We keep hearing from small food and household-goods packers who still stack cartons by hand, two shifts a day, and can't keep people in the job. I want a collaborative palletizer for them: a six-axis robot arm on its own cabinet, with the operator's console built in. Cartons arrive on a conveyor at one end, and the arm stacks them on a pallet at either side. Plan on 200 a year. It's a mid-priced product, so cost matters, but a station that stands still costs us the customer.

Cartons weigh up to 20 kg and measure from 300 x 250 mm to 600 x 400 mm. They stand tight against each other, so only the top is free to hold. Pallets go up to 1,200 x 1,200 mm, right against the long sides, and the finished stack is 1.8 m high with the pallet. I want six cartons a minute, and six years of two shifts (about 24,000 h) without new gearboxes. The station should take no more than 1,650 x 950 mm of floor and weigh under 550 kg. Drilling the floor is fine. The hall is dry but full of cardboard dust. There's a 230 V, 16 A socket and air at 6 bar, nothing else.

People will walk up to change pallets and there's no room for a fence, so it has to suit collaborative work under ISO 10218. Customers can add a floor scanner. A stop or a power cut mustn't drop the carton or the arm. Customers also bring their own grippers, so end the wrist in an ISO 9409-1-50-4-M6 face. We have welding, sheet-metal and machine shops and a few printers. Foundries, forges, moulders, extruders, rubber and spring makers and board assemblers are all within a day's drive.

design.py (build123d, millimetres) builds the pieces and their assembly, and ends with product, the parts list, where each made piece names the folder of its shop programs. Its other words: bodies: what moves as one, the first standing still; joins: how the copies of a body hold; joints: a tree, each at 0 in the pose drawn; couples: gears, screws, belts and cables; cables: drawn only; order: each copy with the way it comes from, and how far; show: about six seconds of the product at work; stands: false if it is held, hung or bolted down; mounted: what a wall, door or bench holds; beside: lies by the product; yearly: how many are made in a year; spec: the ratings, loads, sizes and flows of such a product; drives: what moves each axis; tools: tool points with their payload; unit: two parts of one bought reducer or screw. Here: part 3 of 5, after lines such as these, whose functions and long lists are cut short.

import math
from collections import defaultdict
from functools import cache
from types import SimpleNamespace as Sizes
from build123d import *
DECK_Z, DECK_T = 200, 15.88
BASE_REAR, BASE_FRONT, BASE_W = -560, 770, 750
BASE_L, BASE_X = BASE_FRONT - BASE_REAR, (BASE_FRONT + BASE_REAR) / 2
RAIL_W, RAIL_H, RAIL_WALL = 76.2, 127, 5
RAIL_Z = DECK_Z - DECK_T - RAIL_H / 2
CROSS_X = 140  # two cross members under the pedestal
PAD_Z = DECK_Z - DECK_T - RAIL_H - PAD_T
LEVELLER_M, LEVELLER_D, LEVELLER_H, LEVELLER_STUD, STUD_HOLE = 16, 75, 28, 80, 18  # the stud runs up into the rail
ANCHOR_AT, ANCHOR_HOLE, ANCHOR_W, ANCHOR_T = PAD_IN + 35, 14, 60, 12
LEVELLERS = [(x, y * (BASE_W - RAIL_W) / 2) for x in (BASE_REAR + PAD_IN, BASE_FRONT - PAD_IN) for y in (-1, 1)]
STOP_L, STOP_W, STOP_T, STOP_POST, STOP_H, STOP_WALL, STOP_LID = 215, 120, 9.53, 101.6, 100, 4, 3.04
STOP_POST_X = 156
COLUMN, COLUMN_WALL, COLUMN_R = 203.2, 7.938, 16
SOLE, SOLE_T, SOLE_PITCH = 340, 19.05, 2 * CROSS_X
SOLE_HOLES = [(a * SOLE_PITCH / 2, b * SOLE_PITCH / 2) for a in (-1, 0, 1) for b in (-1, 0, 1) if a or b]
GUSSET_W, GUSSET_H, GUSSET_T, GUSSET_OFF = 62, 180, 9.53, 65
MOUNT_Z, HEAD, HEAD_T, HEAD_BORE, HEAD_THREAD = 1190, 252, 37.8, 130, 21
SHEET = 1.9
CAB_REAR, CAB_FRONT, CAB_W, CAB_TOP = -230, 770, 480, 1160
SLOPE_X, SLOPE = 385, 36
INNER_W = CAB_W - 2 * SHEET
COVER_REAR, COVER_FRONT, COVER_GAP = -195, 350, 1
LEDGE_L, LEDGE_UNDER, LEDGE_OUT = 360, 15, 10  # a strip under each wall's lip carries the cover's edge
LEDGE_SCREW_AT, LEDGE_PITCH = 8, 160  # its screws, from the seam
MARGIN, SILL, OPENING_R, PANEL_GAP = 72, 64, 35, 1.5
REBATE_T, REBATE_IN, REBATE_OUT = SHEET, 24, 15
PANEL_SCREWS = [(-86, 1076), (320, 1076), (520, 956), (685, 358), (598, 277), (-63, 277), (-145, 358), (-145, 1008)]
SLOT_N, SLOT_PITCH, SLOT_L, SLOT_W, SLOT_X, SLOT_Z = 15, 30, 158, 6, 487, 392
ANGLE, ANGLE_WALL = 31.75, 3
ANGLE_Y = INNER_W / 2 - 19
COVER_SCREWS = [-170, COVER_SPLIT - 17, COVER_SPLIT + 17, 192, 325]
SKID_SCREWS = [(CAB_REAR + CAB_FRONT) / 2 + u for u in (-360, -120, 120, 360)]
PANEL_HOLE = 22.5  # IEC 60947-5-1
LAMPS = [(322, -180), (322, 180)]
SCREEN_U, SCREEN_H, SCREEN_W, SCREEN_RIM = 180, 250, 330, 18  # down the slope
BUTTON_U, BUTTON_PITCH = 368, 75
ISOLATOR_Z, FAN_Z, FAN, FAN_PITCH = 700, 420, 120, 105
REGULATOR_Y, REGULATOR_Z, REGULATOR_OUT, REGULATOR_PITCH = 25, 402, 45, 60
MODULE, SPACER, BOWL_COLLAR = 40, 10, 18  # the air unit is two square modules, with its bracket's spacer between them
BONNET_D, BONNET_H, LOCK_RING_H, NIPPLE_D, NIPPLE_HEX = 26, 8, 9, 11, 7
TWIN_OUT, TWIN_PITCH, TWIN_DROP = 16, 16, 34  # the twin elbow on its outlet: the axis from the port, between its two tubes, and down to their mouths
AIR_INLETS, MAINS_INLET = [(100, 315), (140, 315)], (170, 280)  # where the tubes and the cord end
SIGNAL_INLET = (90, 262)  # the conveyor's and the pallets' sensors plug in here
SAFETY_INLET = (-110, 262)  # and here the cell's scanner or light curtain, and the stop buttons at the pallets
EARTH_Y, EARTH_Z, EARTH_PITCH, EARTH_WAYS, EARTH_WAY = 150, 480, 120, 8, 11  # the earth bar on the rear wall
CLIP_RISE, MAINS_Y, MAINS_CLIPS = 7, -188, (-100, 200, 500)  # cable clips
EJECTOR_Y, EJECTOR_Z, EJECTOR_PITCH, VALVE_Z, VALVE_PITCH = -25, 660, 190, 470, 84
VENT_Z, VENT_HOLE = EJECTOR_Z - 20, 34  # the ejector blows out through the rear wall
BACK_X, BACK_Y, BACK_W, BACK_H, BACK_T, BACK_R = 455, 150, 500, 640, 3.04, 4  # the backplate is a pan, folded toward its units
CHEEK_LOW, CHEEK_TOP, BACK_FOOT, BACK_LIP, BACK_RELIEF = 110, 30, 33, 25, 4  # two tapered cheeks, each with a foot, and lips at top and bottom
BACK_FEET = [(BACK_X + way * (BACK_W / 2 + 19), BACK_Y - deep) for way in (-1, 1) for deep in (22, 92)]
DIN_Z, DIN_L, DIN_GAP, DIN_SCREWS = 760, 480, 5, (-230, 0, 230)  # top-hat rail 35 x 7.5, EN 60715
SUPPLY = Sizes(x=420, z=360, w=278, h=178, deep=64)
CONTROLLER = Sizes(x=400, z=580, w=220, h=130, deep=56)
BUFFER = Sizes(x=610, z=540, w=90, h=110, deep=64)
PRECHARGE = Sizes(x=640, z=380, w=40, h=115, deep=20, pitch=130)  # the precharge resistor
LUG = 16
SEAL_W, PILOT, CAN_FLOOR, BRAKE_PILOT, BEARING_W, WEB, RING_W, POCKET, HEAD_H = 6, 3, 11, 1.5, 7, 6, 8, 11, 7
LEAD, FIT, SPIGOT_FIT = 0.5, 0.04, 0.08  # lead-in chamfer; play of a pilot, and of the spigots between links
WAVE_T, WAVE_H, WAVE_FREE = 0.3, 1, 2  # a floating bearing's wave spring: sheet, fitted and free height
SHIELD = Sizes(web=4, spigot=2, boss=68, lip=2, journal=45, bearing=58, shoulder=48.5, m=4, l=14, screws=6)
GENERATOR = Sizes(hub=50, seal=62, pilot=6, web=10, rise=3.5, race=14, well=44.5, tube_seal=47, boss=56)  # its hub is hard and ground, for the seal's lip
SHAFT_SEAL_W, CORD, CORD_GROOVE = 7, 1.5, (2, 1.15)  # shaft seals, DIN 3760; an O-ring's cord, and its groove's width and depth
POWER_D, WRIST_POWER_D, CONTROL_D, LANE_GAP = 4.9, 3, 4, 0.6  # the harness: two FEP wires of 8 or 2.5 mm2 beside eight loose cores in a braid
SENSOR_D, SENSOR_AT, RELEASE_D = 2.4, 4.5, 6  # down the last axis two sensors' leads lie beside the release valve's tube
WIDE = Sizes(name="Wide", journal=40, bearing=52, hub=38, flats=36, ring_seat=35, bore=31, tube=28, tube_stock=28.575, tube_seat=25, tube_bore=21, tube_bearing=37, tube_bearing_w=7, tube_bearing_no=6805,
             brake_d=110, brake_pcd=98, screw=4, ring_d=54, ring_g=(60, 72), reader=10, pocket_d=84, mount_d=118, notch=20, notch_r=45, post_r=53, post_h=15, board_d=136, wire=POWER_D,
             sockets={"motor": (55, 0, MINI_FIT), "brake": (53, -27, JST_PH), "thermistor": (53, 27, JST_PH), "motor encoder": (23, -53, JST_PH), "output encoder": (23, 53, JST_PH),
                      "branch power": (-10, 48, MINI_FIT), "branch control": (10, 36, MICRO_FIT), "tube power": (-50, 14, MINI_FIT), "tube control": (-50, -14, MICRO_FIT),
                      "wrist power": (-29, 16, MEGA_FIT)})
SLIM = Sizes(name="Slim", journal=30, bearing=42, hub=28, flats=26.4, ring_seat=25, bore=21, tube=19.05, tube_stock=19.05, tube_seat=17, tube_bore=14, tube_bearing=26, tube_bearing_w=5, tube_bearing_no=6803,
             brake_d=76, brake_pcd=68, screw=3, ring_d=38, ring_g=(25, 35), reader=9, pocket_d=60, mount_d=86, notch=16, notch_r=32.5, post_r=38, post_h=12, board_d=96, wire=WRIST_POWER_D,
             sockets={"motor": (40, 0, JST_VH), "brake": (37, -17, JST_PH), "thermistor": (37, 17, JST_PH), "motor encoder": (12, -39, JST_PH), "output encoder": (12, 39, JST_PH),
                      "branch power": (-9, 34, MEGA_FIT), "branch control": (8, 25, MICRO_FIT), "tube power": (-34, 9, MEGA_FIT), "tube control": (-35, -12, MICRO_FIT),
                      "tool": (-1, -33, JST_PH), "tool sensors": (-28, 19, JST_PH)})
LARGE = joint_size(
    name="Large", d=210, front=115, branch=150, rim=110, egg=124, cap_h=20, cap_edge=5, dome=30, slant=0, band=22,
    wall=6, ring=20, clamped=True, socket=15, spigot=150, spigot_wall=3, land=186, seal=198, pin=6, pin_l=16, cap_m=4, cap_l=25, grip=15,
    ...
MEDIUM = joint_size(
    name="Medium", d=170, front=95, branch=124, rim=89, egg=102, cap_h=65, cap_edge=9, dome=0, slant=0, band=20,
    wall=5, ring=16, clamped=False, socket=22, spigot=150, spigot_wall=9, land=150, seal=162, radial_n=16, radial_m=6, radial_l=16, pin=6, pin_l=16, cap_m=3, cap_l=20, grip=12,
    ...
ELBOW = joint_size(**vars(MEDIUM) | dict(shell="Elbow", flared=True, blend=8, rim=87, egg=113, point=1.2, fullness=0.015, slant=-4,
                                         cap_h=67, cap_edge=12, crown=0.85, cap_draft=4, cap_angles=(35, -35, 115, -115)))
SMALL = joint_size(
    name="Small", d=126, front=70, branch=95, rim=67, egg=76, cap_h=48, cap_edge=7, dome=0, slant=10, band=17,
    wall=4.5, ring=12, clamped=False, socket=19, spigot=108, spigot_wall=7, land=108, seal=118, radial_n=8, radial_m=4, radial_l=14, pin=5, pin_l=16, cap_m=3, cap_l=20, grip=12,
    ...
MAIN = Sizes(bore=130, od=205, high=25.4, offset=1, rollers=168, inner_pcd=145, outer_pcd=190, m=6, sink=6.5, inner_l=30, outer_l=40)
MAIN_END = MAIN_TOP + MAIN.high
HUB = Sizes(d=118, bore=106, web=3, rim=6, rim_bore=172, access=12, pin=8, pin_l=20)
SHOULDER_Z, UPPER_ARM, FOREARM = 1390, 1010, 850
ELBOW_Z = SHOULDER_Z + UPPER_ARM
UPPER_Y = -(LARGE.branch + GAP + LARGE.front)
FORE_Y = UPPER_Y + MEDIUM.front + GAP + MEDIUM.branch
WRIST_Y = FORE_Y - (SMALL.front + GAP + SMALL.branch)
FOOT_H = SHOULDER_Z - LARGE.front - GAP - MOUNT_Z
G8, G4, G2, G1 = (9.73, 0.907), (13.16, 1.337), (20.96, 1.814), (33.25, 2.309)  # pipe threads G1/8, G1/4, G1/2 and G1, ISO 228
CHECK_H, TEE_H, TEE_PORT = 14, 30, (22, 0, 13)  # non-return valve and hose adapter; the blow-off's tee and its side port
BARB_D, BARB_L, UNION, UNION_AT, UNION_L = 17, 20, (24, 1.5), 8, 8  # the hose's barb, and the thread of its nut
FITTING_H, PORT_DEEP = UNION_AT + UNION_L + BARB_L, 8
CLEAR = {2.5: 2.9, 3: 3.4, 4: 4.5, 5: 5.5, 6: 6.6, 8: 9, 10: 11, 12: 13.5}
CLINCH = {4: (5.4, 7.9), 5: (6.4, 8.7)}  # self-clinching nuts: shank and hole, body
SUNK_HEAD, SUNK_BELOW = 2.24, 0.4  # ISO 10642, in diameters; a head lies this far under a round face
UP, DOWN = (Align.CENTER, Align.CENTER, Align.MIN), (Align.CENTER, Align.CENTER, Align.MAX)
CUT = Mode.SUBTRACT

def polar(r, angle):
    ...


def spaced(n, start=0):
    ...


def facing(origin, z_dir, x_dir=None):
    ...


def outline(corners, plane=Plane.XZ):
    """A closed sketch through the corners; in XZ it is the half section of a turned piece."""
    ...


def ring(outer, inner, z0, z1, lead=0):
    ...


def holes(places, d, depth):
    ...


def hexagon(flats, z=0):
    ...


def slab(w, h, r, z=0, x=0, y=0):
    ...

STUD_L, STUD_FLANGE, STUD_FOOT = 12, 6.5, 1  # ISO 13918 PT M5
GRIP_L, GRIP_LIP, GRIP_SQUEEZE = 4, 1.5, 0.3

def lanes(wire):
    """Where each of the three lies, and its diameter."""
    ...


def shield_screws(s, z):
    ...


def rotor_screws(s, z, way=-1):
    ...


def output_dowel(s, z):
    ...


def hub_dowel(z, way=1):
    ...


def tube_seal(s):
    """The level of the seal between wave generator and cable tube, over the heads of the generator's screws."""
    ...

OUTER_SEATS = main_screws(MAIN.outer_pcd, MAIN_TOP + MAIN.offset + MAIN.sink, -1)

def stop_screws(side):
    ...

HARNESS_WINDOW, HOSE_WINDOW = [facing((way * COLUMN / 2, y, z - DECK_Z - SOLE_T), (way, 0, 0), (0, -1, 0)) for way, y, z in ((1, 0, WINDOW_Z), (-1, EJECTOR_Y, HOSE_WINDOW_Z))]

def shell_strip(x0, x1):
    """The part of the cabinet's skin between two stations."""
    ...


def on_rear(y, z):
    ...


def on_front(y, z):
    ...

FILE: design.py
def on_slope(y, u):
    across, down = polar(u, -SLOPE)
    return facing((SLOPE_X + across, y, CAB_TOP + down), (math.sin(math.radians(SLOPE)), 0, math.cos(math.radians(SLOPE))), (0, 1, 0))


REAR_LEDGE, FRONT_LEDGE = Pos(COVER_REAR, 0, CAB_TOP), Pos(COVER_FRONT, 0, CAB_TOP) * Rot(0, 0, 180)


def ledge_screws(at=Pos(), z=0):
    return [at * Pos(-LEDGE_SCREW_AT, k * LEDGE_PITCH, z) for k in (-1, 0, 1)]


def make_ledge():
    """x = 0 is the seam; the cover lies toward x."""
    with BuildPart() as ledge:
        extrude(slab(LEDGE_UNDER + LEDGE_OUT, LEDGE_L, 2, 0, (LEDGE_OUT - LEDGE_UNDER) / 2), SHEET)
        holes(ledge_screws(z=SHEET), CLINCH[4][0], SHEET)
    return ledge.part


REAR_NUTS = [(REGULATOR_Y, REGULATOR_Z + way * REGULATOR_PITCH / 2) for way in (-1, 1)]
REAR_HOLES = [(*at, PANEL_HOLE) for at in (*AIR_INLETS, MAINS_INLET, SIGNAL_INLET, SAFETY_INLET)] + [(EJECTOR_Y, VENT_Z, VENT_HOLE)]


def make_rear_wall():
    with BuildPart() as wall:
        extrude(shell_strip(CAB_REAR - 1, COVER_REAR), INNER_W / 2, both=True)
        for y, z, d in REAR_HOLES:
            holes([on_rear(y, z)], d, SHEET)
        holes([on_rear(*at) for at in REAR_NUTS], CLINCH[4][0], SHEET)
        holes(ledge_screws(REAR_LEDGE), CLEAR[4], SHEET)
    return wall.part


BUTTONS = [k * BUTTON_PITCH for k in range(-2, 3)]
SCREEN_SCREWS = [(a * (SCREEN_W / 2 + 10), b * (SCREEN_H / 2 - 20)) for a in (-1, 1) for b in (-1, 1)]
FAN_SCREWS = [(a * FAN_PITCH / 2, b * FAN_PITCH / 2) for a in (-1, 1) for b in (-1, 1)]


def make_console():
    with BuildPart() as console:
        extrude(shell_strip(COVER_FRONT, CAB_FRONT + 1), INNER_W / 2, both=True)
        with Locations(on_slope(0, SCREEN_U)):
            Box(SCREEN_W, SCREEN_H, 3 * SHEET, mode=CUT)
        holes([on_slope(0, SCREEN_U) * Pos(*at) for at in SCREEN_SCREWS] + [on_front(0, FAN_Z) * Pos(*at) for at in FAN_SCREWS], CLEAR[4], SHEET)
        holes([on_slope(y, BUTTON_U) for y in BUTTONS] + [on_front(0, ISOLATOR_Z)], PANEL_HOLE, SHEET)
        holes([on_front(0, FAN_Z)], FAN - 4, SHEET)
        holes(ledge_screws(FRONT_LEDGE), CLEAR[4], SHEET)
    return console.part


def make_cover(start, end):
    with BuildPart() as cover:
        extrude(slab(end - start - 2 * COVER_GAP, INNER_W - 2 * COVER_GAP, 2, 0, (start + end) / 2), SHEET)
        extrude(slab(HEAD + 4, HEAD + 4, 5), SHEET, mode=CUT)
        holes([Pos(x, y, SHEET) for x in COVER_SCREWS for y in (-ANGLE_Y, ANGLE_Y)], 5, SHEET)
        holes([Pos(x, y, SHEET) for x, y in LAMPS], PANEL_HOLE, SHEET)
    return cover.part


TOP_RAIL_L = COVER_FRONT - COVER_REAR - 10
TOP_RAIL_HOLES = sorted({*COVER_SCREWS, *[COVER_REAR + COVER_FRONT - x for x in COVER_SCREWS]})  # one rail serves both sides


def angle_holes(stations):
    middle = sum(stations) / len(stations)
    return [Pos(x - middle, INNER_W / 2 - ANGLE_Y, ANGLE_WALL) for x in stations]


def make_angle(length, stations, d):
    with BuildPart() as angle:
        extrude(outline([(0, 0), (ANGLE, 0), (ANGLE, ANGLE_WALL), (ANGLE_WALL, ANGLE_WALL), (ANGLE_WALL, ANGLE), (0, ANGLE)], Plane.YZ), length / 2, both=True)
        holes(angle_holes(stations), d, ANGLE_WALL)
    return angle.part


def on_back(x, z):
    return facing((x, BACK_Y, z), (0, -1, 0), (1, 0, 0))


def lug_screws(unit):
    return [(a * (unit.w + LUG) / 2, b * (unit.h / 2 - 15)) for a in (-1, 1) for b in (-1, 1)]


EARTH_STUD = (BACK_X + 190, 640)
PRECHARGE_SCREWS = [(0, way * PRECHARGE.pitch / 2) for way in (-1, 1)]
BACK_NUTS = [*[(u.x + x, u.z + z) for u in (SUPPLY, CONTROLLER, BUFFER) for x, z in lug_screws(u)], *[(PRECHARGE.x + x, PRECHARGE.z + z) for x, z in PRECHARGE_SCREWS],
             *[(BACK_X + x, DIN_Z) for x in DIN_SCREWS], EARTH_STUD]
BACK_BEND = BACK_T + BACK_R


def folded_edge(at, leg, length):
    """A bend and its leg, which ends at that depth. They carry on a sheet that runs along the x of 'at' and lies above its y = 0, and turn toward y."""
    t, r = BACK_T, BACK_R
    section = outline([(0, 0), (r + t, r + t, 0, -r - t), (r + t, leg), (r, leg), (r, r + t), (0, t, 0, r)], Plane(at))
    return extrude(section, length / 2, dir=at.z_axis.direction, both=True, mode=Mode.PRIVATE)


def make_backplate():
    w, h, back, middle = BACK_W / 2 - BACK_BEND, BACK_H / 2 - BACK_BEND, BACK_Y + BACK_T, DECK_Z + BACK_H / 2
    edge = lambda x, y, z, out, turn: facing((BACK_X + x, y, middle + z), Vector(out).cross(Vector(turn)), out)
    sole = CHEEK_LOW - BACK_BEND - BACK_RELIEF
    with BuildPart() as plate:
        with Locations(on_back(BACK_X, middle)):
            Box(2 * w, 2 * h, BACK_T, align=DOWN)
        for way in (-1, 1):
            add(folded_edge(edge(way * w, back, 0, (way, 0, 0), (0, -1, 0)), CHEEK_LOW, 2 * h))
            add(folded_edge(edge(0, back, way * h, (0, 0, way), (0, -1, 0)), BACK_LIP, 2 * (w - BACK_RELIEF)))
        taper = [(back - CHEEK_LOW, middle - h + BACK_LIP), (back - CHEEK_TOP, middle + h), (back - CHEEK_LOW, middle + h)]
        extrude(outline(taper, Plane.YZ.offset(BACK_X)), BACK_W, both=True, mode=CUT)
        for way in (-1, 1):
            add(folded_edge(edge(way * (BACK_W / 2 - BACK_T), back - CHEEK_LOW + sole / 2, -h, (0, 0, -1), (way, 0, 0)), BACK_T + BACK_FOOT, sole))
        holes([Pos(x, y, DECK_Z + BACK_T) for x, y in BACK_FEET], CLEAR[8], BACK_T)
        holes([on_back(*at) for at in BACK_NUTS], CLINCH[5][0], BACK_T)
    return plate.part


# ================================================================ cabinet: bought units; z = 0 lies on the panel that carries them
def make_lugged_unit(unit):
    """A power supply, battery or controller in a vented case, with a terminal strip on top."""
    with BuildPart() as case:
        extrude(slab(unit.w, unit.h, 3), unit.deep)
        extrude(slab(unit.w + 2 * LUG, unit.h, 3), 2)
        holes([Pos(x, y, 2) for x, y in lug_screws(unit)], CLEAR[5], 2)
        with Locations((0, -10, unit.deep)), GridLocations(12, 0, int(unit.w / 16), 1):
            Box(4, unit.h / 2, 4, mode=CUT)
        with Locations((0, unit.h / 2 - 14, unit.deep)):
            Box(unit.w - 40, 16, 12, align=UP)
    return case.part


def make_precharge_resistor():
    with BuildPart() as resistor:
        extrude(slab(PRECHARGE.w, PRECHARGE.h, 1), PRECHARGE.deep)
        extrude(slab(PRECHARGE.w - 10, PRECHARGE.pitch + 12, 3), 2)
        holes([Pos(x, y, 2) for x, y in PRECHARGE_SCREWS], CLEAR[5], 2)
    return resistor.part


def make_din_rail():
    half = [(13.5, 0), (13.5, 6.5), (17.5, 6.5), (17.5, 7.5), (12.5, 7.5), (12.5, 1)]
    with BuildPart() as rail:
        extrude(outline(half + [(-y, z) for y, z in half[::-1]], Plane.YZ), DIN_L / 2, both=True)
        holes([Pos(x, 0, 1) for x in DIN_SCREWS], CLEAR[5], 1)
    return rail.part


def make_din_unit(wide, high, deep):
    """A unit that clips on the rail, with a row of terminals on each shoulder."""
    clip = [(16.7, 7.5), (16.7, 22), (17.5, 22), (17.5, 6.5), (16.9, 6.5), (17.5, 4.5), (19, 4.5), (19, 22), (21, 22), (21, 7.5)]
    half = [(high / 2, 7.5), (high / 2, deep - 20), (23, deep - 20), (23, deep)]
    with BuildPart() as unit:
        extrude(outline(clip + half + [(-y, z) for y, z in (clip + half)[::-1]], Plane.YZ), wide / 2, both=True)
        with Locations((0, 0, deep - 20)), GridLocations(11, high / 2 + 23, max(int(wide / 12), 1), 2):
            Cylinder(3, 8, mode=CUT)
    return unit.part


def make_screen():
    with BuildPart() as screen:
        extrude(slab(SCREEN_W + 2 * SCREEN_RIM, SCREEN_H + 2 * SCREEN_RIM, 8), 9)
        chamfer(screen.faces().sort_by(Axis.Z)[-1].edges(), 2)
        extrude(slab(SCREEN_W - 26, SCREEN_H - 22, 2, 9), -1, mode=CUT)
        extrude(slab(SCREEN_W - 2, SCREEN_H - 2, 4), -42)
        holes([facing((x, y, 0), (0, 0, -1)) for x, y in SCREEN_SCREWS], 4, 7.5)
    return screen.part


def make_panel_unit(face, behind=40):
    """A turned head on a threaded barrel M22."""
    with BuildPart() as unit:
        revolve(outline([(0, -behind), (11, -behind, 1), (11, 0), *face]), Axis.Z)
    return unit.part


def make_push_button():
    return make_panel_unit([(14.5, 0), (14.5, 8, 1.5), (11.5, 8), (11.5, 6), (11, 6), (11, 9, 0.5), (0, 9)])


def make_stop_button():
    return make_panel_unit([(15, 0), (15, 8), (10, 8), (10, 14), (20, 16), (20, 23), (0, 28, 0, -45)])


def make_dome_lamp():
    return make_panel_unit([(24, 0), (24, 26), (23.5, 26), (0, 49.5, 0, -23.5)], 22)


def make_key_switch():
    with BuildPart() as switch:
        add(make_panel_unit([(14.5, 0), (14.5, 14, 2), (0, 14)]))
        with Locations((0, 0, 14)):
            Box(2.5, 20, 26, align=UP)
    return switch.part


def make_isolator():
    with BuildPart() as switch:
        add(make_panel_unit([(24, 0), (24, 18, 2), (0, 18)], 55))
        extrude(slab(64, 64, 5), 6)
        extrude(slab(12, 52, 4, 18), 16)
    return switch.part


def make_gland():
    with BuildPart() as gland:
        add(make_panel_unit([(11, 8), (12.5, 8), (12.5, 20), (8, 26), (0, 26)], 14))
        extrude(hexagon(27), 7)
        Hole(4)
    return gland.part


def make_signal_socket():
    return make_panel_unit([(14, 0), (14, 3, 1), (6, 3), (6, 13, 0.5), (4.5, 13), (4.5, 5), (0, 5)], 22)


TAG_L, EARTH_BAR_H = 16, 12


def make_earth_tag():
    with BuildPart() as tag:
        extrude(slab(5, TAG_L, 1, 0, 0, TAG_L / 2), 1)
        Cylinder(5, 1, align=UP)
        Hole(2.65)
    return tag.part


def make_earth_bar():
    with BuildPart() as bar:
        extrude(slab(12, EARTH_PITCH + 14, 2), 4)
        extrude(slab(12, EARTH_WAYS * EARTH_WAY + 6, 1), EARTH_BAR_H)
        holes([Pos(0, way * EARTH_PITCH / 2, 4) for way in (-1, 1)], CLEAR[5], 4)
        with Locations((0, 0, EARTH_BAR_H)), GridLocations(0, EARTH_WAY, 1, EARTH_WAYS):
            Cylinder(2.5, 8, mode=CUT)
    return bar.part


def make_cable_clip():
    """The cable runs along x."""
    with BuildPart() as clip:
        extrude(slab(20, 20, 2), 2)
        with Locations((0, 0, CLIP_RISE)):
            Cylinder(6, 10, rotation=(0, 90, 0))
            Cylinder(4.5, 10, rotation=(0, 90, 0), mode=CUT)
    return clip.part


def make_fan():
    with BuildPart() as fan:
        extrude(slab(FAN, FAN, 6), 25)
        Hole(FAN / 2 - 3)
        Cylinder(21, 25, align=UP)
        with Locations((0, 0, 23.5)), PolarLocations(38, 4, 20):
            Box(42, 5, 3)
        with Locations((0, 0, 11)), PolarLocations(37, 7):
            Box(36, 22, 1.5, rotation=(40, 0, 0))
        holes([Pos(x, y, 25) for x, y in FAN_SCREWS], CLEAR[4], 25)
    return fan.part


def make_fan_grille():
    with BuildPart() as grille:
        extrude(slab(FAN + 28, FAN + 28, 6), 12)
        with GridLocations(0, 10, 1, 9):
            Box(92, 5, 30, mode=CUT)
        holes([facing((x, y, 0), (0, 0, -1)) for x, y in FAN_SCREWS], 4, 10)
    return grille.part


def regulator_port(x, way, beyond=0):
    """On the face of the module at x that looks that way."""
    return facing(Vector(x, 0, REGULATOR_OUT) + Vector(way) * (MODULE / 2 + beyond), way, (0, 0, 1) if way[2] == 0 else (1, 0, 0))


# The parts that screw into the air unit: their places, and their thread. The air comes in at -x
FAR_MODULE, NEAR_MODULE = MODULES = [way * (MODULE + SPACER) / 2 for way in (-1, 1)]
REGULATOR_PORTS = {"knob": ([regulator_port(FAR_MODULE, (0, 1, 0))], (24, 1.5)), "dome": ([regulator_port(NEAR_MODULE, (0, 1, 0))], (12, 1)),
                   "bowl": ([regulator_port(x, (0, -1, 0), BOWL_COLLAR) for x in MODULES], (30, 1.5)), "gauge": ([regulator_port(FAR_MODULE, (0, 0, 1))], G8),
                   "valve": ([regulator_port(FAR_MODULE, (-1, 0, 0))], G4), "stud": ([regulator_port(NEAR_MODULE, (1, 0, 0))], G4)}
AIR_OUTLET = REGULATOR_PORTS["stud"][0][0]


def regulator_stub(part):
    r = REGULATOR_PORTS[part][1][0] / 2
    return [(0, 1 - PORT_DEEP), (r, 1 - PORT_DEEP), (r, 0)]


def regulator_screws(z):
    return [Pos(0, way * REGULATOR_PITCH / 2, z) for way in (-1, 1)]


def make_regulator():
    """Filter-regulator and mist separator on their bracket; y is up, and the air passes along x."""
    with BuildPart() as unit:
        extrude(slab(20, REGULATOR_PITCH + 16, 4), 2)
        Box(SPACER, 32, REGULATOR_OUT + 16, align=UP)
        with BuildSketch(Plane.XZ), Locations(*[(x, REGULATOR_OUT) for x in MODULES]):
            RectangleRounded(MODULE, MODULE, 4)
        extrude(amount=MODULE / 2, both=True)
        with Locations(*REGULATOR_PORTS["bowl"][0]):
            Cylinder(MODULE / 2 - 1, BOWL_COLLAR, align=DOWN)
        holes([AIR_OUTLET], 8, 2 * MODULE + SPACER)
        holes(regulator_screws(2), CLEAR[4], 2)
        for places, (d, _) in REGULATOR_PORTS.values():
            holes(places, d, PORT_DEEP)
    return unit.part


def make_regulator_knob():
    """On its bonnet; it is pulled to set the pressure, and pushed to lock it."""
    r, foot = BONNET_D / 2, BONNET_H + LOCK_RING_H
    with BuildPart() as knob:
        revolve(outline([*regulator_stub("knob"), (17, 0), (17, BONNET_H, 1), (r, BONNET_H), (r, foot + 3), (r - 1, foot + 32, 2), (0, foot + 32)]), Axis.Z)
        with Locations((0, 0, foot + 8)), PolarLocations(r, 12):
            Cylinder(1.5, 24, align=UP, mode=CUT)
    return knob.part


def make_regulator_ring():
    """The bonnet's ring nut."""
    with BuildPart() as nut:
        revolve(ring(36, BONNET_D, 0, LOCK_RING_H, 0.8), Axis.Z)
        with PolarLocations(18.5, 12):
            Cylinder(1.5, LOCK_RING_H, align=UP, mode=CUT)
    return nut.part


def make_regulator_dome():
    """It shows when the separator's element is clogged."""
    with BuildPart() as dome:
        revolve(outline([*regulator_stub("dome"), (9, 0), (9, 5), (7.5, 5), (7.5, 9), (2, 15, 0, -6), (0, 15)]), Axis.Z)
    return dome.part


def make_regulator_bowl():
    """With the drain's cock."""
    with BuildPart() as bowl:
        revolve(outline([*regulator_stub("bowl"), (18, 0), (17, 76), (6, 90, 0, -15), (6, 98), (4, 98), (4, 108, 1), (0, 108)]), Axis.Z)
    return bowl.part


def make_gauge():
    with BuildPart() as gauge:
        revolve(outline([*regulator_stub("gauge"), (6, 0), (6, 8), (20, 8, 2), (20, 28, 1), (18, 28), (18, 26), (0, 26)]), Axis.Z)
        extrude(hexagon(12), 8)
    return gauge.part


TWIN_MOUTHS = [facing((k * TWIN_PITCH, TWIN_DROP, TWIN_OUT), (0, 1, 0)) for k in (0, 1)]


def make_twin_stud():
    """The hollow stud that the twin elbow is pressed on."""
    with BuildPart() as stud:
        revolve(outline([*regulator_stub("stud"), (12, 0), (12, 2), (NIPPLE_D / 2, 2), (NIPPLE_D / 2, TWIN_OUT - 4), (0, TWIN_OUT - 4)]), Axis.Z)
        extrude(hexagon(19), NIPPLE_HEX)
        Hole(3.5)
    return stud.part


def make_twin_elbow():
    """Two push-in mouths look along y; the second lies further from the wall."""
    with BuildPart() as elbow:
        revolve(outline([(0, NIPPLE_HEX), (8.5, NIPPLE_HEX), (8.5, TWIN_OUT + 9, 2), (0, TWIN_OUT + 9)]), Axis.Z)
        with BuildSketch(Plane.XZ.offset(-TWIN_DROP)), Locations((TWIN_PITCH / 2, TWIN_OUT)):
            SlotCenterToCenter(TWIN_PITCH, 15)
        extrude(amount=TWIN_DROP + 3)
        holes([Pos(0, 0, TWIN_OUT + 4)], NIPPLE_D - FIT, TWIN_OUT + 4)
        holes([facing((TWIN_PITCH, 3, TWIN_OUT), (1, 0, 0))], 6, TWIN_PITCH)
        holes(TWIN_MOUTHS, 8, TWIN_DROP)
    return elbow.part


def make_shut_off_valve():
    """On the regulator's inlet; its sleeve shuts the air off and vents the station."""
    with BuildPart() as valve:
        revolve(outline([*regulator_stub("valve"), (9, 0), (9, 8), (13, 8, 1), (13, 32, 1), (9, 32), (9, 48, 1), (0, 48)]), Axis.Z)
        Hole(4)
    return valve.part


AIR_WAY, EJECTOR_DEEP, EJECTOR_L, AIR_VALVE_DEEP, AIR_VALVE_L, AIR_COIL_H, AIR_VALVE_W = 34, 60, 160, 48, 64, 34, 30
FILTER_D, FILTER_H = 62, 150
VACUUM_PORT, EXHAUST_PORT = facing((0, EJECTOR_L / 2, AIR_WAY), (0, 1, 0)), facing((0, VENT_Z - EJECTOR_Z, 0), (0, 0, -1))


def make_air_unit(wide, length, deep, pitch):
    """Valve or ejector on a foot, with its air way along y."""
    with BuildPart() as unit:
        extrude(slab(wide, length, 3), deep)
        extrude(slab(wide, pitch + 16, 3), 3)
        holes([Pos(0, way * pitch / 2, 3) for way in (-1, 1)], STUD_FLANGE + 0.5, 3)
        holes([facing((0, length / 2, AIR_WAY), (0, 1, 0))], 8, length)
    return unit.part


def make_ejector():
    with BuildPart() as ejector:
        add(make_air_unit(50, EJECTOR_L, EJECTOR_DEEP, EJECTOR_PITCH))
        holes([VACUUM_PORT], G2[0], PORT_DEEP)
        holes([VACUUM_PORT], 14, EJECTOR_L / 2)
        holes([EXHAUST_PORT], G1[0], 12)
        holes([EXHAUST_PORT], 26, AIR_WAY + 7)
    return ejector.part


def make_vacuum_filter():
    """It keeps the cartons' dust out of the ejector. Its element isn't drawn"""
    r, neck = FILTER_D / 2, 30
    with BuildPart() as case:
        revolve(outline([(0, -7), (G2[0] / 2, -7, 1), (G2[0] / 2, neck), (r - 2, neck, 6), (r - 2, FILTER_H - neck), (r, FILTER_H - neck), (r, FILTER_H, 6), (0, FILTER_H)]), Axis.Z)
        extrude(hexagon(27), neck)
        holes([Pos(0, 0, FILTER_H)], G2[0], PORT_DEEP)
        Hole(7)
    return case.part


def make_exhaust_vent():
    """A flat silencer of wire mesh; its thread passes the wall into the ejector."""
    with BuildPart() as vent:
        extrude(hexagon(41), 7)
        revolve(outline([(0, -12), (G1[0] / 2, -12, 1), (G1[0] / 2, 0), (0, 0)]), Axis.Z)
        holes([Pos(0, 0, 5)], 26, 17)
        with Locations((0, 0, 7)), GridLocations(4, 4, 5, 5):
            Box(3, 3, 2, align=DOWN, mode=CUT)
    return vent.part


def make_air_valve():
    """Two valves, each with its own inlet: the ejector's, and beside it the blow-off's."""
    with BuildPart() as valve:
        add(make_air_unit(AIR_VALVE_W, AIR_VALVE_L, AIR_VALVE_DEEP, VALVE_PITCH))
        extrude(slab(AIR_VALVE_W + 6, AIR_VALVE_L, 3, 0, AIR_VALVE_W - 3), AIR_VALVE_DEEP)
        holes([facing((AIR_VALVE_W, AIR_VALVE_L / 2, AIR_WAY), (0, 1, 0))], 8, AIR_VALVE_L)
        with Locations((0, 0, AIR_VALVE_DEEP), (AIR_VALVE_W, 0, AIR_VALVE_DEEP)):
            Cylinder(13, AIR_COIL_H, align=UP)
    return valve.part


def make_mains_plug():
    with BuildPart() as plug:
        extrude(slab(46, 36, 8), 30)
        with Locations(*[facing((-23, y, z), (-1, 0, 0)) for y, z in ((-8, 10), (8, 10), (0, 22))]):
            Box(2, 6, 20, align=UP)
    return plug.part


# ================================================================ where the copies stand, and in what order they go in
X, Y, Z = Vector(1, 0, 0), Vector(0, 1, 0), Vector(0, 0, 1)
PLACES, BODIES, JOINS, ORDER = defaultdict(list), {"frame": []}, [], []


def along(place, way=Z):
    """A direction of a frame, in the product's coordinates."""
    return (place * Pos(way)).position - place.position


def numbers(vector):
    return [round(v, 4) + 0.0 for v in vector]


def put(steps, piece, places, body, way, travel, then=(), **more):
    """Notes the copies of a piece, and the step in which they come from that way, after further moves if they start shut in. Gives their names."""
    names = []
    for at in places if isinstance(places, list) else [places]:
        PLACES[piece].append(at)
        names.append(f"{piece}-{len(PLACES[piece])}")
    BODIES.setdefault(body, []).extend(names)
    if then:
        steps.append({"put": list(names), "path": [numbers(move) for move in (Vector(way) * travel, *then)]})
    elif way is not None:
        steps.append({"put": list(names), "from": numbers(way), "travel": round(travel), **more})
    elif more:
        steps.append({"put": list(names), **more})
    elif steps:
        steps[-1]["put"] += names  # part of the same unit as the last
    else:
        steps.append({"put": list(names)})
    return names if isinstance(places, list) else names[0]


def screws(steps, m, length, places, body, kind="Screw", then=()):
    """Each comes along its own axis; those that share it go in one step."""
    ways = defaultdict(list)
    for at in places:
        ways[tuple(numbers(along(at)))].append(at)
    return [name for way, some in ways.items() for name in put(steps, f"{kind} M{m}x{length}", some, body, way, length + 4, then)]


def fit(steps, name, inner, way, travel):
    """A group that is built aside, and its step."""
    steps += [{"group": name, "steps": inner}, {"put": ["@" + name], "from": numbers(way), "travel": round(travel)}]


def join(kind, piece, *others):
    JOINS.extend([piece, other, kind] for other in others)


def panel_unit(steps, piece, at, behind=60):
    name = put(steps, piece, at, "frame", along(at), behind)
    put(steps, "Panel nut M22", at * Pos(0, 0, -SHEET - 6), "frame", -along(at), behind)
    return name


def clinch(steps, sheet, m, places):
    join("press", sheet, *put(steps, f"Clinch nut M{m}", places, "frame", along(places[0]), 10))


def weld_studs(steps, sheet, places):
    join("weld", sheet, *put(steps, "Weld stud", places, "frame", along(places[0]), 15))  # capacitor discharge


def lock(steps, places, under):
    """Spring washer and nut on each stud, over something that thick."""
    put(steps, "Spring washer M5", [at * Pos(0, 0, STUD_FOOT + under) for at in places], "frame", along(places[0]), 15)
    put(steps, "Nut M5", [at * Pos(0, 0, STUD_FOOT + under + 1.2) for at in places], "frame", along(places[0]), 15)


def earth(steps, name):
    put(steps, "Earth tag", EARTHS[name] * Pos(0, 0, STUD_FOOT), "frame", along(EARTHS[name]), 15)
    lock(steps, [EARTHS[name]], 1)


def inside_rear(y, z):
    return facing((CAB_REAR + SHEET, y, z), X, Y)


# Each metal part that can be touched has its own earth stud, masked when coated
EARTHS = {"deck": facing((-200, 170, DECK_Z), Z, X), "column": facing((-COLUMN / 2, 50, 560), -X, Y),
          "near panel": facing((-70, -INNER_W / 2, 560), Y, -X), "far panel": facing((-70, INNER_W / 2, 560), -Y, X),
          "rear cover": facing((-160, 170, CAB_TOP - SHEET), -Z, X), "front cover": facing((30, 170, CAB_TOP - SHEET), -Z, X)}
EARTH_BAR = inside_rear(EARTH_Y, EARTH_Z)
LEAD_CLIPS = [facing((0, -COLUMN / 2, z), -Y, X) for z in (VALVE_Z, EJECTOR_Z - 40)]
FEET = [Pos(x, y) * Rot(0, 0, 180 * (x < 0)) for x, y in LEVELLERS]

def lay_base():
    steps, below = [], -Z
    deck = put(steps, "Deck", Pos(0, 0, DECK_Z - DECK_T), "frame", None, 0)
    sides = [put(steps, "Side rail", Pos(BASE_X, way * (BASE_W - RAIL_W) / 2, RAIL_Z) * Rot(0, 0, 90 + 90 * way), "frame", below, 140) for way in (-1, 1)]
    ends = [put(steps, "End rail", Pos(BASE_X + way * (BASE_L - RAIL_W) / 2, 0, RAIL_Z) * Rot(0, 0, 90 * way), "frame", below, 140) for way in (-1, 1)]
    ends += put(steps, "Cross member", [Pos(way * CROSS_X, 0, RAIL_Z) * Rot(0, 0, 90) for way in (-1, 1)], "frame", below, 140)
    join("weld", deck, *sides, *ends)  # MAG fillets, stitched to the deck
    for side in sides:
        join("weld", side, *ends)
    pads = put(steps, "Foot pad", [Pos(x, y, PAD_Z) for x, y in LEVELLERS], "frame", below, 30)
    for k, pad in enumerate(pads):
        join("weld", pad, sides[k % 2], ends[k // 2])
    weld_studs(steps, deck, [EARTHS["deck"]])
    for k, (x, y) in enumerate(LEVELLERS):
        foot = []
        put(foot, "Levelling foot", FEET[k], "frame", None, 0)
        put(foot, "Thin nut M16", Pos(x, y, PAD_Z - 8), "frame", Z, LEVELLER_STUD)
        fit(steps, f"levelling foot {k + 1}", foot, below, LEVELLER_STUD)
    earth(steps, "deck")
    join("glue", deck, *put(steps, "Cable clip", [Pos(x, MAINS_Y, DECK_Z) for x in MAINS_CLIPS], "frame", Z, 10))
    ORDER.extend([{"group": "base", "steps": steps}, {"put": ["@base"]}])

    stop, corner = [], Pos(BASE_REAR, BASE_W / 2, DECK_Z)
    plate = put(stop, "Stop plate", corner, "frame", None, 0)
    post = put(stop, "Stop post", corner * Pos(STOP_POST_X, -STOP_W / 2, STOP_T), "frame", Z, 20)
    join("weld", post, plate, put(stop, "Stop lid", corner * Pos(STOP_POST_X, -STOP_W / 2, STOP_T + STOP_H), "frame", Z, 20))
    fit(ORDER, "pallet stop", stop, Z, 20)
    for side, rest in ((1, STOP_T), (-1, 0)):  # the near corner's screws stand loose, ready for a second stop
        put(ORDER, "Washer M10", [Pos(x, y, DECK_Z + rest) for x, y in stop_screws(side)], "frame", Z, 10)
        screws(ORDER, 10, 25, [Pos(x, y, DECK_Z + STOP_T + 2) for x, y in stop_screws(side)], "frame")

    steps = []
    sole = put(steps, "Sole plate", Pos(0, 0, DECK_Z), "frame", None, 0)
    column = put(steps, "Column", Pos(0, 0, DECK_Z + SOLE_T), "frame", Z, 20)
    join("weld", column, sole)
    for turn in spaced(4):
        at = Rot(0, 0, turn) * Pos(COLUMN / 2, GUSSET_OFF, DECK_Z + SOLE_T) * Rot(90, 0, 0)
        join("weld", put(steps, "Gusset", at, "frame", along(at, X), 80), column, sole)
    join("weld", column, put(steps, "Head plate", Pos(0, 0, MOUNT_Z), "frame", Z, 20))
    weld_studs(steps, column, [EARTHS["column"]])
    earth(steps, "column")
    for kind, piece, window in (("press", "Arm harness grip", HARNESS_WINDOW), ("snap", "Column grommet", HOSE_WINDOW)):
        join(kind, put(steps, piece, Pos(0, 0, DECK_Z + SOLE_T) * window, "frame", along(window), 15), column)
    join("glue", column, *put(steps, "Cable clip", LEAD_CLIPS, "frame", -Y, 10))
    fit(ORDER, "pedestal", steps, Z, 20)
    put(ORDER, "Washer M12", [Pos(x, y, DECK_Z + SOLE_T) for x, y in SOLE_HOLES], "frame", Z, 10)
    screws(ORDER, 12, 35, [Pos(x, y, DECK_Z + SOLE_T + 2.5) for x, y in SOLE_HOLES], "frame")


# On the rail, from the rear: width, height and depth
DIN_UNITS = {"Breaker": (36, 82, 72), "Control supply": (40, 124, 112), "Fuse block": (36, 70, 60), "Terminal block": (48, 60, 50), "Safety relay": (45, 100, 112),
             "Drive breaker": (18, 82, 72), "Contactor": (45, 86, 96), "Precharge relay": (18, 86, 96), "Shunt regulator": (70, 110, 100)}
DIN_ROW = ["Breaker", "Control supply", "Fuse block", "Terminal block", "Safety relay", "Drive breaker", "Contactor", "Precharge relay", "Contactor", "Shunt regulator"]
DIN_STEPS = [DIN_UNITS[name][0] + DIN_GAP for name in DIN_ROW]
DIN_X = [BACK_X - sum(DIN_STEPS) / 2 + sum(DIN_STEPS[:k]) + step / 2 for k, step in enumerate(DIN_STEPS)]


def lay_electrics():
    steps = []
    clinch(steps, put(steps, "Backplate", Pos(), "frame", None, 0), 5, [facing((x, BACK_Y + BACK_T, z), Y) for x, z in BACK_NUTS])
    for piece, unit in (("Drive supply", SUPPLY), ("Controller", CONTROLLER), ("Buffer battery", BUFFER)):
        at = on_back(unit.x, unit.z)
        put(steps, piece, at, "frame", -Y, 20)
        screws(steps, 5, 8, [at * Pos(x, y, 2) for x, y in lug_screws(unit)], "frame")
    at = on_back(PRECHARGE.x, PRECHARGE.z)
    put(steps, "Precharge resistor", at, "frame", -Y, 20)
    screws(steps, 5, 8, [at * Pos(x, y, 2) for x, y in PRECHARGE_SCREWS], "frame")
    rail = put(steps, "DIN rail", on_back(BACK_X, DIN_Z), "frame", -Y, 20)
    screws(steps, 5, 8, [on_back(BACK_X + x, DIN_Z) * Pos(0, 0, 1) for x in DIN_SCREWS], "frame")
    for name, x in zip(DIN_ROW, DIN_X):
        join("snap", put(steps, name, on_back(x, DIN_Z), "frame", -Y, 20), rail)
    put(steps, "Earth tag", on_back(*EARTH_STUD), "frame", -Y, 10)
    put(steps, "Spring washer M5", on_back(*EARTH_STUD) * Pos(0, 0, 1), "frame", -Y, 10)
    screws(steps, 5, 8, [on_back(*EARTH_STUD) * Pos(0, 0, 2.2)], "frame")
    fit(ORDER, "backplate", steps, Z, 20)
    screws(ORDER, 8, 16, [Pos(x, y, DECK_Z + BACK_T) for x, y in BACK_FEET], "frame")


def side_at(y):
    """A side's flat piece, whose upper face looks at -y."""
    return Pos(0, y, 0) * Rot(90, 0, 0)


REGULATOR = on_rear(REGULATOR_Y, REGULATOR_Z)
EJECTOR, AIR_VALVE = inside_rear(EJECTOR_Y, EJECTOR_Z), inside_rear(EJECTOR_Y, VALVE_Z)
FILTER = EJECTOR * VACUUM_PORT
TEE = facing(FILTER.position + Z * (FILTER_H + CHECK_H), Z, Y)
WALL_STUDS = {piece: [at * Pos(0, way * pitch / 2) for way in (-1, 1)]
              for piece, at, pitch in (("Ejector", EJECTOR, EJECTOR_PITCH), ("Air valve", AIR_VALVE, VALVE_PITCH), ("Earth bar", EARTH_BAR, EARTH_PITCH))}
PLUG = Pos(-850, -620, 0) * Rot(0, 0, 80)


def earthed_sheet(piece, at, name):
    steps = []
    weld_studs(steps, put(steps, piece, at, "frame", None, 0), [EARTHS[name]])
    earth(steps, name)
    return steps


def hose_end(steps, at, body):
    put(steps, "Hose fitting", at, body, along(at), 12)
    put(steps, "Hose nut", at * Pos(0, 0, UNION_AT), body, along(at), FITTING_H)


def lay_cabinet():
    steps, sides = [], []
    for way in (-1, 1):
        side, inner = [], way * INNER_W / 2
        sides.append(frame := put(side, "Side frame", side_at(inner + (way > 0) * SHEET), "frame", None, 0))
        rebate = put(side, "Panel rebate", side_at(inner + (way < 0) * REBATE_T), "frame", -way * Y, 10)
        clinch(side, rebate, 5, [facing((x, inner - way * REBATE_T, z), -way * Y) for x, z in PANEL_SCREWS])
        join("weld", frame, rebate)  # spot welds
        join("weld", frame, put(side, "Skid rail", facing(((CAB_REAR + CAB_FRONT) / 2, inner, DECK_Z), Z, -way * X), "frame", -way * Y, 10))
        rail = put(side, "Top rail", facing(((COVER_REAR + COVER_FRONT) / 2, inner, CAB_TOP - SHEET), -Z, way * X), "frame", -way * Y, 10)
        clinch(side, rail, 4, [facing((x, way * ANGLE_Y, CAB_TOP - SHEET - ANGLE_WALL), -Z) for x in COVER_SCREWS])
        join("weld", frame, rail)
        fit(steps, f"side {len(sides)}", side, way * Y, 60)
        if way < 0:
            walls = [put(steps, piece, Pos(), "frame", Y, 20) for piece in ("Rear wall", "Console")]
            clinch(steps, walls[0], 4, [inside_rear(*at) for at in REAR_NUTS])
            weld_studs(steps, walls[0], sum(WALL_STUDS.values(), []))
    for frame in sides:
        join("weld", frame, *walls)  # TIG corner seams, ground flush
    for name, at, way in (("rear ledge", REAR_LEDGE, 1), ("front ledge", FRONT_LEDGE, -1)):
        ledge = []
        strip = put(ledge, "Cover ledge", at * Pos(0, 0, -2 * SHEET), "frame", None, 0)
        clinch(ledge, strip, 4, [place * Rot(180, 0, 0) for place in ledge_screws(at, -2 * SHEET)])
        steps += [{"group": name, "steps": ledge}, {"put": ["@" + name], "path": [[0, 0, -3], [way * 40, 0, 0], [0, 0, 40]]}]
        screws(steps, 4, 8, ledge_screws(at), "frame", "Button screw")

    at = on_slope(0, SCREEN_U)
    put(steps, "Touch screen", at, "frame", along(at), 60)
    screws(steps, 4, 8, [at * Pos(x, y, -SHEET) * Rot(180, 0, 0) for x, y in SCREEN_SCREWS], "frame")
    for piece, y in zip(("Start button", "Push button", "Stop button", "Push button", "Key switch"), BUTTONS):
        panel_unit(steps, piece, on_slope(y, BUTTON_U))
    panel_unit(steps, "Isolator", on_front(0, ISOLATOR_Z), 70)
    at = on_front(0, FAN_Z)
    put(steps, "Fan grille", at, "frame", X, 10)
    put(steps, "Fan", at * Pos(0, 0, -SHEET) * Rot(180, 0, 0), "frame", -X, 10)
    screws(steps, 4, 35, [at * Pos(x, y, -SHEET - 25) * Rot(180, 0, 0) for x, y in FAN_SCREWS], "frame")
    panel_unit(steps, "Mains gland", on_rear(*MAINS_INLET), 30)
    for inlet in AIR_INLETS:
        panel_unit(steps, "Air bulkhead", on_rear(*inlet), 30)
    panel_unit(steps, "Signal socket", on_rear(*SIGNAL_INLET), 30)
    panel_unit(steps, "Safety socket", on_rear(*SAFETY_INLET), 30)
    put(steps, "Regulator", REGULATOR, "frame", -X, 10)
    for part, (places, _) in REGULATOR_PORTS.items():
        put(steps, f"Regulator {part}", [REGULATOR * at for at in places], "frame", None, 0)
    put(steps, "Regulator ring", REGULATOR * REGULATOR_PORTS["knob"][0][0] * Pos(0, 0, BONNET_H), "frame", None, 0)
    join("press", "Regulator stud-1", put(steps, "Regulator elbow", REGULATOR * AIR_OUTLET, "frame", None, 0))
    screws(steps, 4, 6, [REGULATOR * at for at in regulator_screws(2)], "frame")
    for piece, at in (("Ejector", EJECTOR), ("Air valve", AIR_VALVE)):
        put(steps, piece, at, "frame", X, 200, [-Y * CAB_W])
        for part, level in (("Washer M5", 3), ("Lock nut M5", 4)):
            put(steps, part, [stud * Pos(0, 0, level) for stud in WALL_STUDS[piece]], "frame", X, 200, [-Y * CAB_W])
    put(steps, "Exhaust vent", on_rear(EJECTOR_Y, VENT_Z), "frame", -X, 20)
    strainer = []
    put(strainer, "Vacuum filter", FILTER, "frame", None, 0)
    put(strainer, "Non-return valve", FILTER * Pos(0, 0, FILTER_H), "frame", Z, 12)
    put(strainer, "Blow-off tee", TEE, "frame", Z, 12)
    hose_end(strainer, TEE * Pos(0, 0, TEE_H), "frame")
    steps += [{"group": "vacuum filter", "steps": strainer}, {"put": ["@vacuum filter"], "path": [[0, 0, 12], [200, 0, 0], [0, -CAB_W, 0]]}]
    put(steps, "Earth bar", EARTH_BAR * Pos(0, 0, STUD_FOOT), "frame", X, 200, [Y * CAB_W])
    lock(steps, WALL_STUDS["Earth bar"], 4)
    fit(ORDER, "cabinet", steps, Z, 1020)
    for way in (-1, 1):
        screws(ORDER, 8, 16, [Pos(x, way * ANGLE_Y, DECK_Z + ANGLE_WALL) for x in SKID_SCREWS], "frame", then=[Z * 2 * SILL, way * Y * 100])

    for name, way in (("rear cover", -1), ("front cover", 1)):
        cover = earthed_sheet(name.capitalize(), Pos(0, 0, CAB_TOP - SHEET), name)
        for x, y in LAMPS * (way > 0):
            panel_unit(cover, "Dome lamp", Pos(x, y, CAB_TOP), 30)
        ORDER.extend([{"group": name, "steps": cover}, {"put": ["@" + name], "path": [[0, 0, 26], [way * HEAD, 0, 0]]}])
    screws(ORDER, 4, 8, [Pos(x, y, CAB_TOP) for x in COVER_SCREWS for y in (-ANGLE_Y, ANGLE_Y)], "frame", "Button screw")


def close_cabinet():
    for name, way in (("near panel", -1), ("far panel", 1)):
        panel = earthed_sheet("Side panel", side_at(way * INNER_W / 2 + (way > 0) * SHEET), name)
        slots = facing((SLOT_X, way * INNER_W / 2, SLOT_Z + (SLOT_N - 1) * SLOT_PITCH / 2), -way * Y, X)
        join("glue", panel[0]["put"][0], put(panel, "Filter mat", slots, "frame", -way * Y, 15))  # by its hook tape
        fit(ORDER, name, panel, way * Y, 20)
        screws(ORDER, 5, 8, [facing((x, way * CAB_W / 2, z), way * Y) for x, z in PANEL_SCREWS], "frame", "Button screw")
    put(ORDER, "Mains plug", PLUG, "frame", Z, 10)


def lay_anchors():
    """On site, once the station is level: the floor is drilled through the lugs."""
    places = [at * Pos(ANCHOR_AT, 0) for at in FEET]
    put(ORDER, "Floor anchor", places, "frame", Z, 100)
    for piece, z in (("Washer M12", ANCHOR_T), ("Nut M12", ANCHOR_T + 2.5)):
        put(ORDER, piece, [at * Pos(0, 0, z) for at in places], "frame", Z, 25)


# Name, size, frame, where the slot in its output's spigot points, the body that carries the housing, the body that carries the output, range.
# The ranges are the joints' own. The cabinet and the outside hose allow less, and the installer's soft limits keep to that.
AXES = [Sizes(name=name, size=size, at=facing(origin, z, x), hub=facing(origin, z, slot), case=case, out=out, range=limits) for name, size, origin, z, x, slot, case, out, limits in (
    ("base", LARGE, (0, 0, SHOULDER_Z), -Z, -Y, X, "shoulder", "frame", [-360, 360]),
    ("shoulder", LARGE, (0, UPPER_Y, SHOULDER_Z), Y, Z, -Z, "upper arm", "shoulder", [-360, 360]),
    ("elbow", ELBOW, (0, UPPER_Y, ELBOW_Z), Y, -Z, -X, "upper arm", "elbow", [-77, 257]),
    ("forearm roll", MEDIUM, (0, FORE_Y, ELBOW_Z), -X, -Y, Z, "elbow", "forearm", [-360, 360]),
    ("wrist pitch", SMALL, (-FOREARM, FORE_Y, ELBOW_Z), -Y, X, -Z, "forearm", "wrist", [-360, 360]),
    ("tool roll", SMALL, (-FOREARM, WRIST_Y, ELBOW_Z), -Z, Y, X, "wrist", "tool", [-360, 360]))]
# A grip in each board holds what passes its hollow axis: bore and row of cables. The release valve's tube is free in its hole.
GRIPS = {"Arm harness grip": (WIDE.tube_bore, lanes(POWER_D)), "Forearm harness grip": (WIDE.tube_bore, lanes(WRIST_POWER_D)), "Wrist harness grip": (SLIM.tube_bore, lanes(WRIST_POWER_D)),
         "Tool lead grip": (SLIM.tube_bore, [(-SENSOR_AT, SENSOR_D), (0, RELEASE_D + GRIP_SQUEEZE), (SENSOR_AT, SENSOR_D)])}
GRIP_OF = dict(zip([j.name for j in AXES], ["Arm harness grip"] * 2 + list(GRIPS)))
# From there the harness turns freely in the tube, and leaves it as a flat spiral that winds and unwinds like a clock spring: its wire and whole turns.
SPIRALS = {"shoulder": (POWER_D, 3), "elbow": (POWER_D, 2), "forearm roll": (WRIST_POWER_D, 3), "wrist pitch": (WRIST_POWER_D, 1)}
TIES = {POWER_D: "Arm harness tie", WRIST_POWER_D: "Wrist harness tie"}


def board_place(j):
    """The board's parts look toward the cap."""
    return j.at * facing((0, 0, j.size.board), -Z, X)


def socket_dowel(steps, s, at, body, piece):
    join("press", piece, put(steps, f"Dowel {s.pin}x{s.pin_l}", at * Pos(0, 0, -SUNK_BELOW - s.pin_l), body, along(at), s.pin_l + 4))


def diamond_place(tip, way):
    """A diamond pin's head ends at tip and looks along way * z. It is pressed in with its lands square to the radius."""
    x, y, z = tip.position
    return facing((x, y, z), (0, 0, -way), (x, y, 0))


def lay_foot(j):
    """The base's output: foot, flange and main bearing. Gives its steps."""
    steps, hub = [], []
    join("press", put(steps, "Foot", FOOT, j.out, None, 0), put(steps, f"Dowel {HUB.pin}x{HUB.pin_l}", j.hub * hub_dowel(MAIN_END + LEAD)[0], j.out, Z, FOOT_H))
    lay_tube(hub, j, put(hub, "Base flange", j.hub, j.out, None, 0))
    fit(steps, "base flange", hub, Z, FOOT_H)
    put(steps, "Main bearing outer", j.hub, j.out, Z, SHOULDER_Z - MOUNT_Z - j.size.tube_end)
    put(steps, "Main bearing inner", j.at, j.case, None, 0)
    screws(steps, MAIN.m, MAIN.outer_l, [j.hub * seat for seat in OUTER_SEATS], j.out)
    return steps


def lay_tube(steps, j, flange):
    s, front = j.size, along(j.at)
    tube = put(steps, f"{s.name} cable tube", j.at, j.out, -front, 20)
    join("glue", tube, flange)
    join("press", tube, put(steps, f"{s.kit.name} tube bush", j.at * Pos(0, 0, s.out + s.disc), j.out, front, 45))


def lay_output(j):
    """The output flange, with its tube. Gives its steps."""
    s, steps = j.size, []
    flange = put(steps, f"{s.name} output flange", j.hub, j.out, None, 0)
    join("press", flange, put(steps, f"Diamond pin {s.dowel}x16", j.hub * diamond_place(output_dowel(s, s.out - 7.5)[0], -1), j.out, -along(j.at), 30))
    lay_tube(steps, j, flange)
    return steps


def lay_hat_gear(j):
    """The rotor goes on the unit's own shaft. Gives its steps."""
    s, n, spin, front, steps = j.size, j.size.name, j.name + " rotor", along(j.at), []
    j.reducer = put(steps, f"{n} reducer housing", j.at, j.case, None, 0)
    j.output = put(steps, f"{n} reducer output", j.hub, j.out, None, 0)
    j.input = put(steps, f"{n} reducer input", j.at, spin, None, 0)
    shaft = put(steps, f"{n} rotor shaft", j.at, spin, -front, 50)
    screws(steps, s.gear.im, s.gear.il, [j.at * at for at in rotor_screws(s, s.stub - WEB)], spin)
    j.rotor = put(steps, f"{n} rotor", j.at * Pos(0, 0, s.stack_end), spin, -front, 100)
    join("glue", shaft, j.rotor)
    return steps


def lay_cup_gear(j):
    """Magnets, end shield, front bearing and wave generator go on the shaft, and the greased cup over them. Gives its steps."""
    s, n, spin, front, steps, holder = j.size, j.size.name, j.name + " rotor", along(j.at), [], []
    level = lambda z: j.at * Pos(0, 0, z)
    shaft = put(steps, f"{n} rotor shaft", j.at, spin, None, 0)
    j.rotor = put(steps, f"{n} rotor", level(s.stack_end), spin, front, 50)
    join("glue", shaft, j.rotor)
    shield = put(holder, f"{n} end shield", j.at, j.case, None, 0)
    put(holder, "Front wave spring", level(s.race - WAVE_H), j.case, front, 20)
    put(holder, "Front bearing outer", level(s.race), j.case, front, 20)
    join("press", shaft, put(holder, "Front bearing inner", level(s.race), spin, None, 0))
    fit(steps, j.name + " shield", holder, front, 25)
    join("press", shield, put(steps, "Generator seal", level(s.lip_seat), j.case, front, 15))
    j.input = put(steps, f"{n} reducer input", j.at, spin, front, 15)
    screws(steps, s.gear.im, s.gear.il, [j.at * at for at in rotor_screws(s, s.stub + GENERATOR.web, 1)], spin)
    join("press", j.input, put(steps, "Cable tube seal", level(tube_seal(s)), spin, front, 15))
    put(steps, f"{n} shield O-ring", level(s.back + CORD_GROOVE[1] / 2), j.case, front, 30)
    j.reducer = put(steps, f"{n} reducer housing", j.at, j.case, front, 30)
    j.output = put(steps, f"{n} reducer output", j.hub, j.out, None, 0)
    screws(steps, SHIELD.m, SHIELD.l, [j.at * at for at in shield_screws(s, s.back - SHIELD.web)], j.case, "Sunk screw")
    return steps
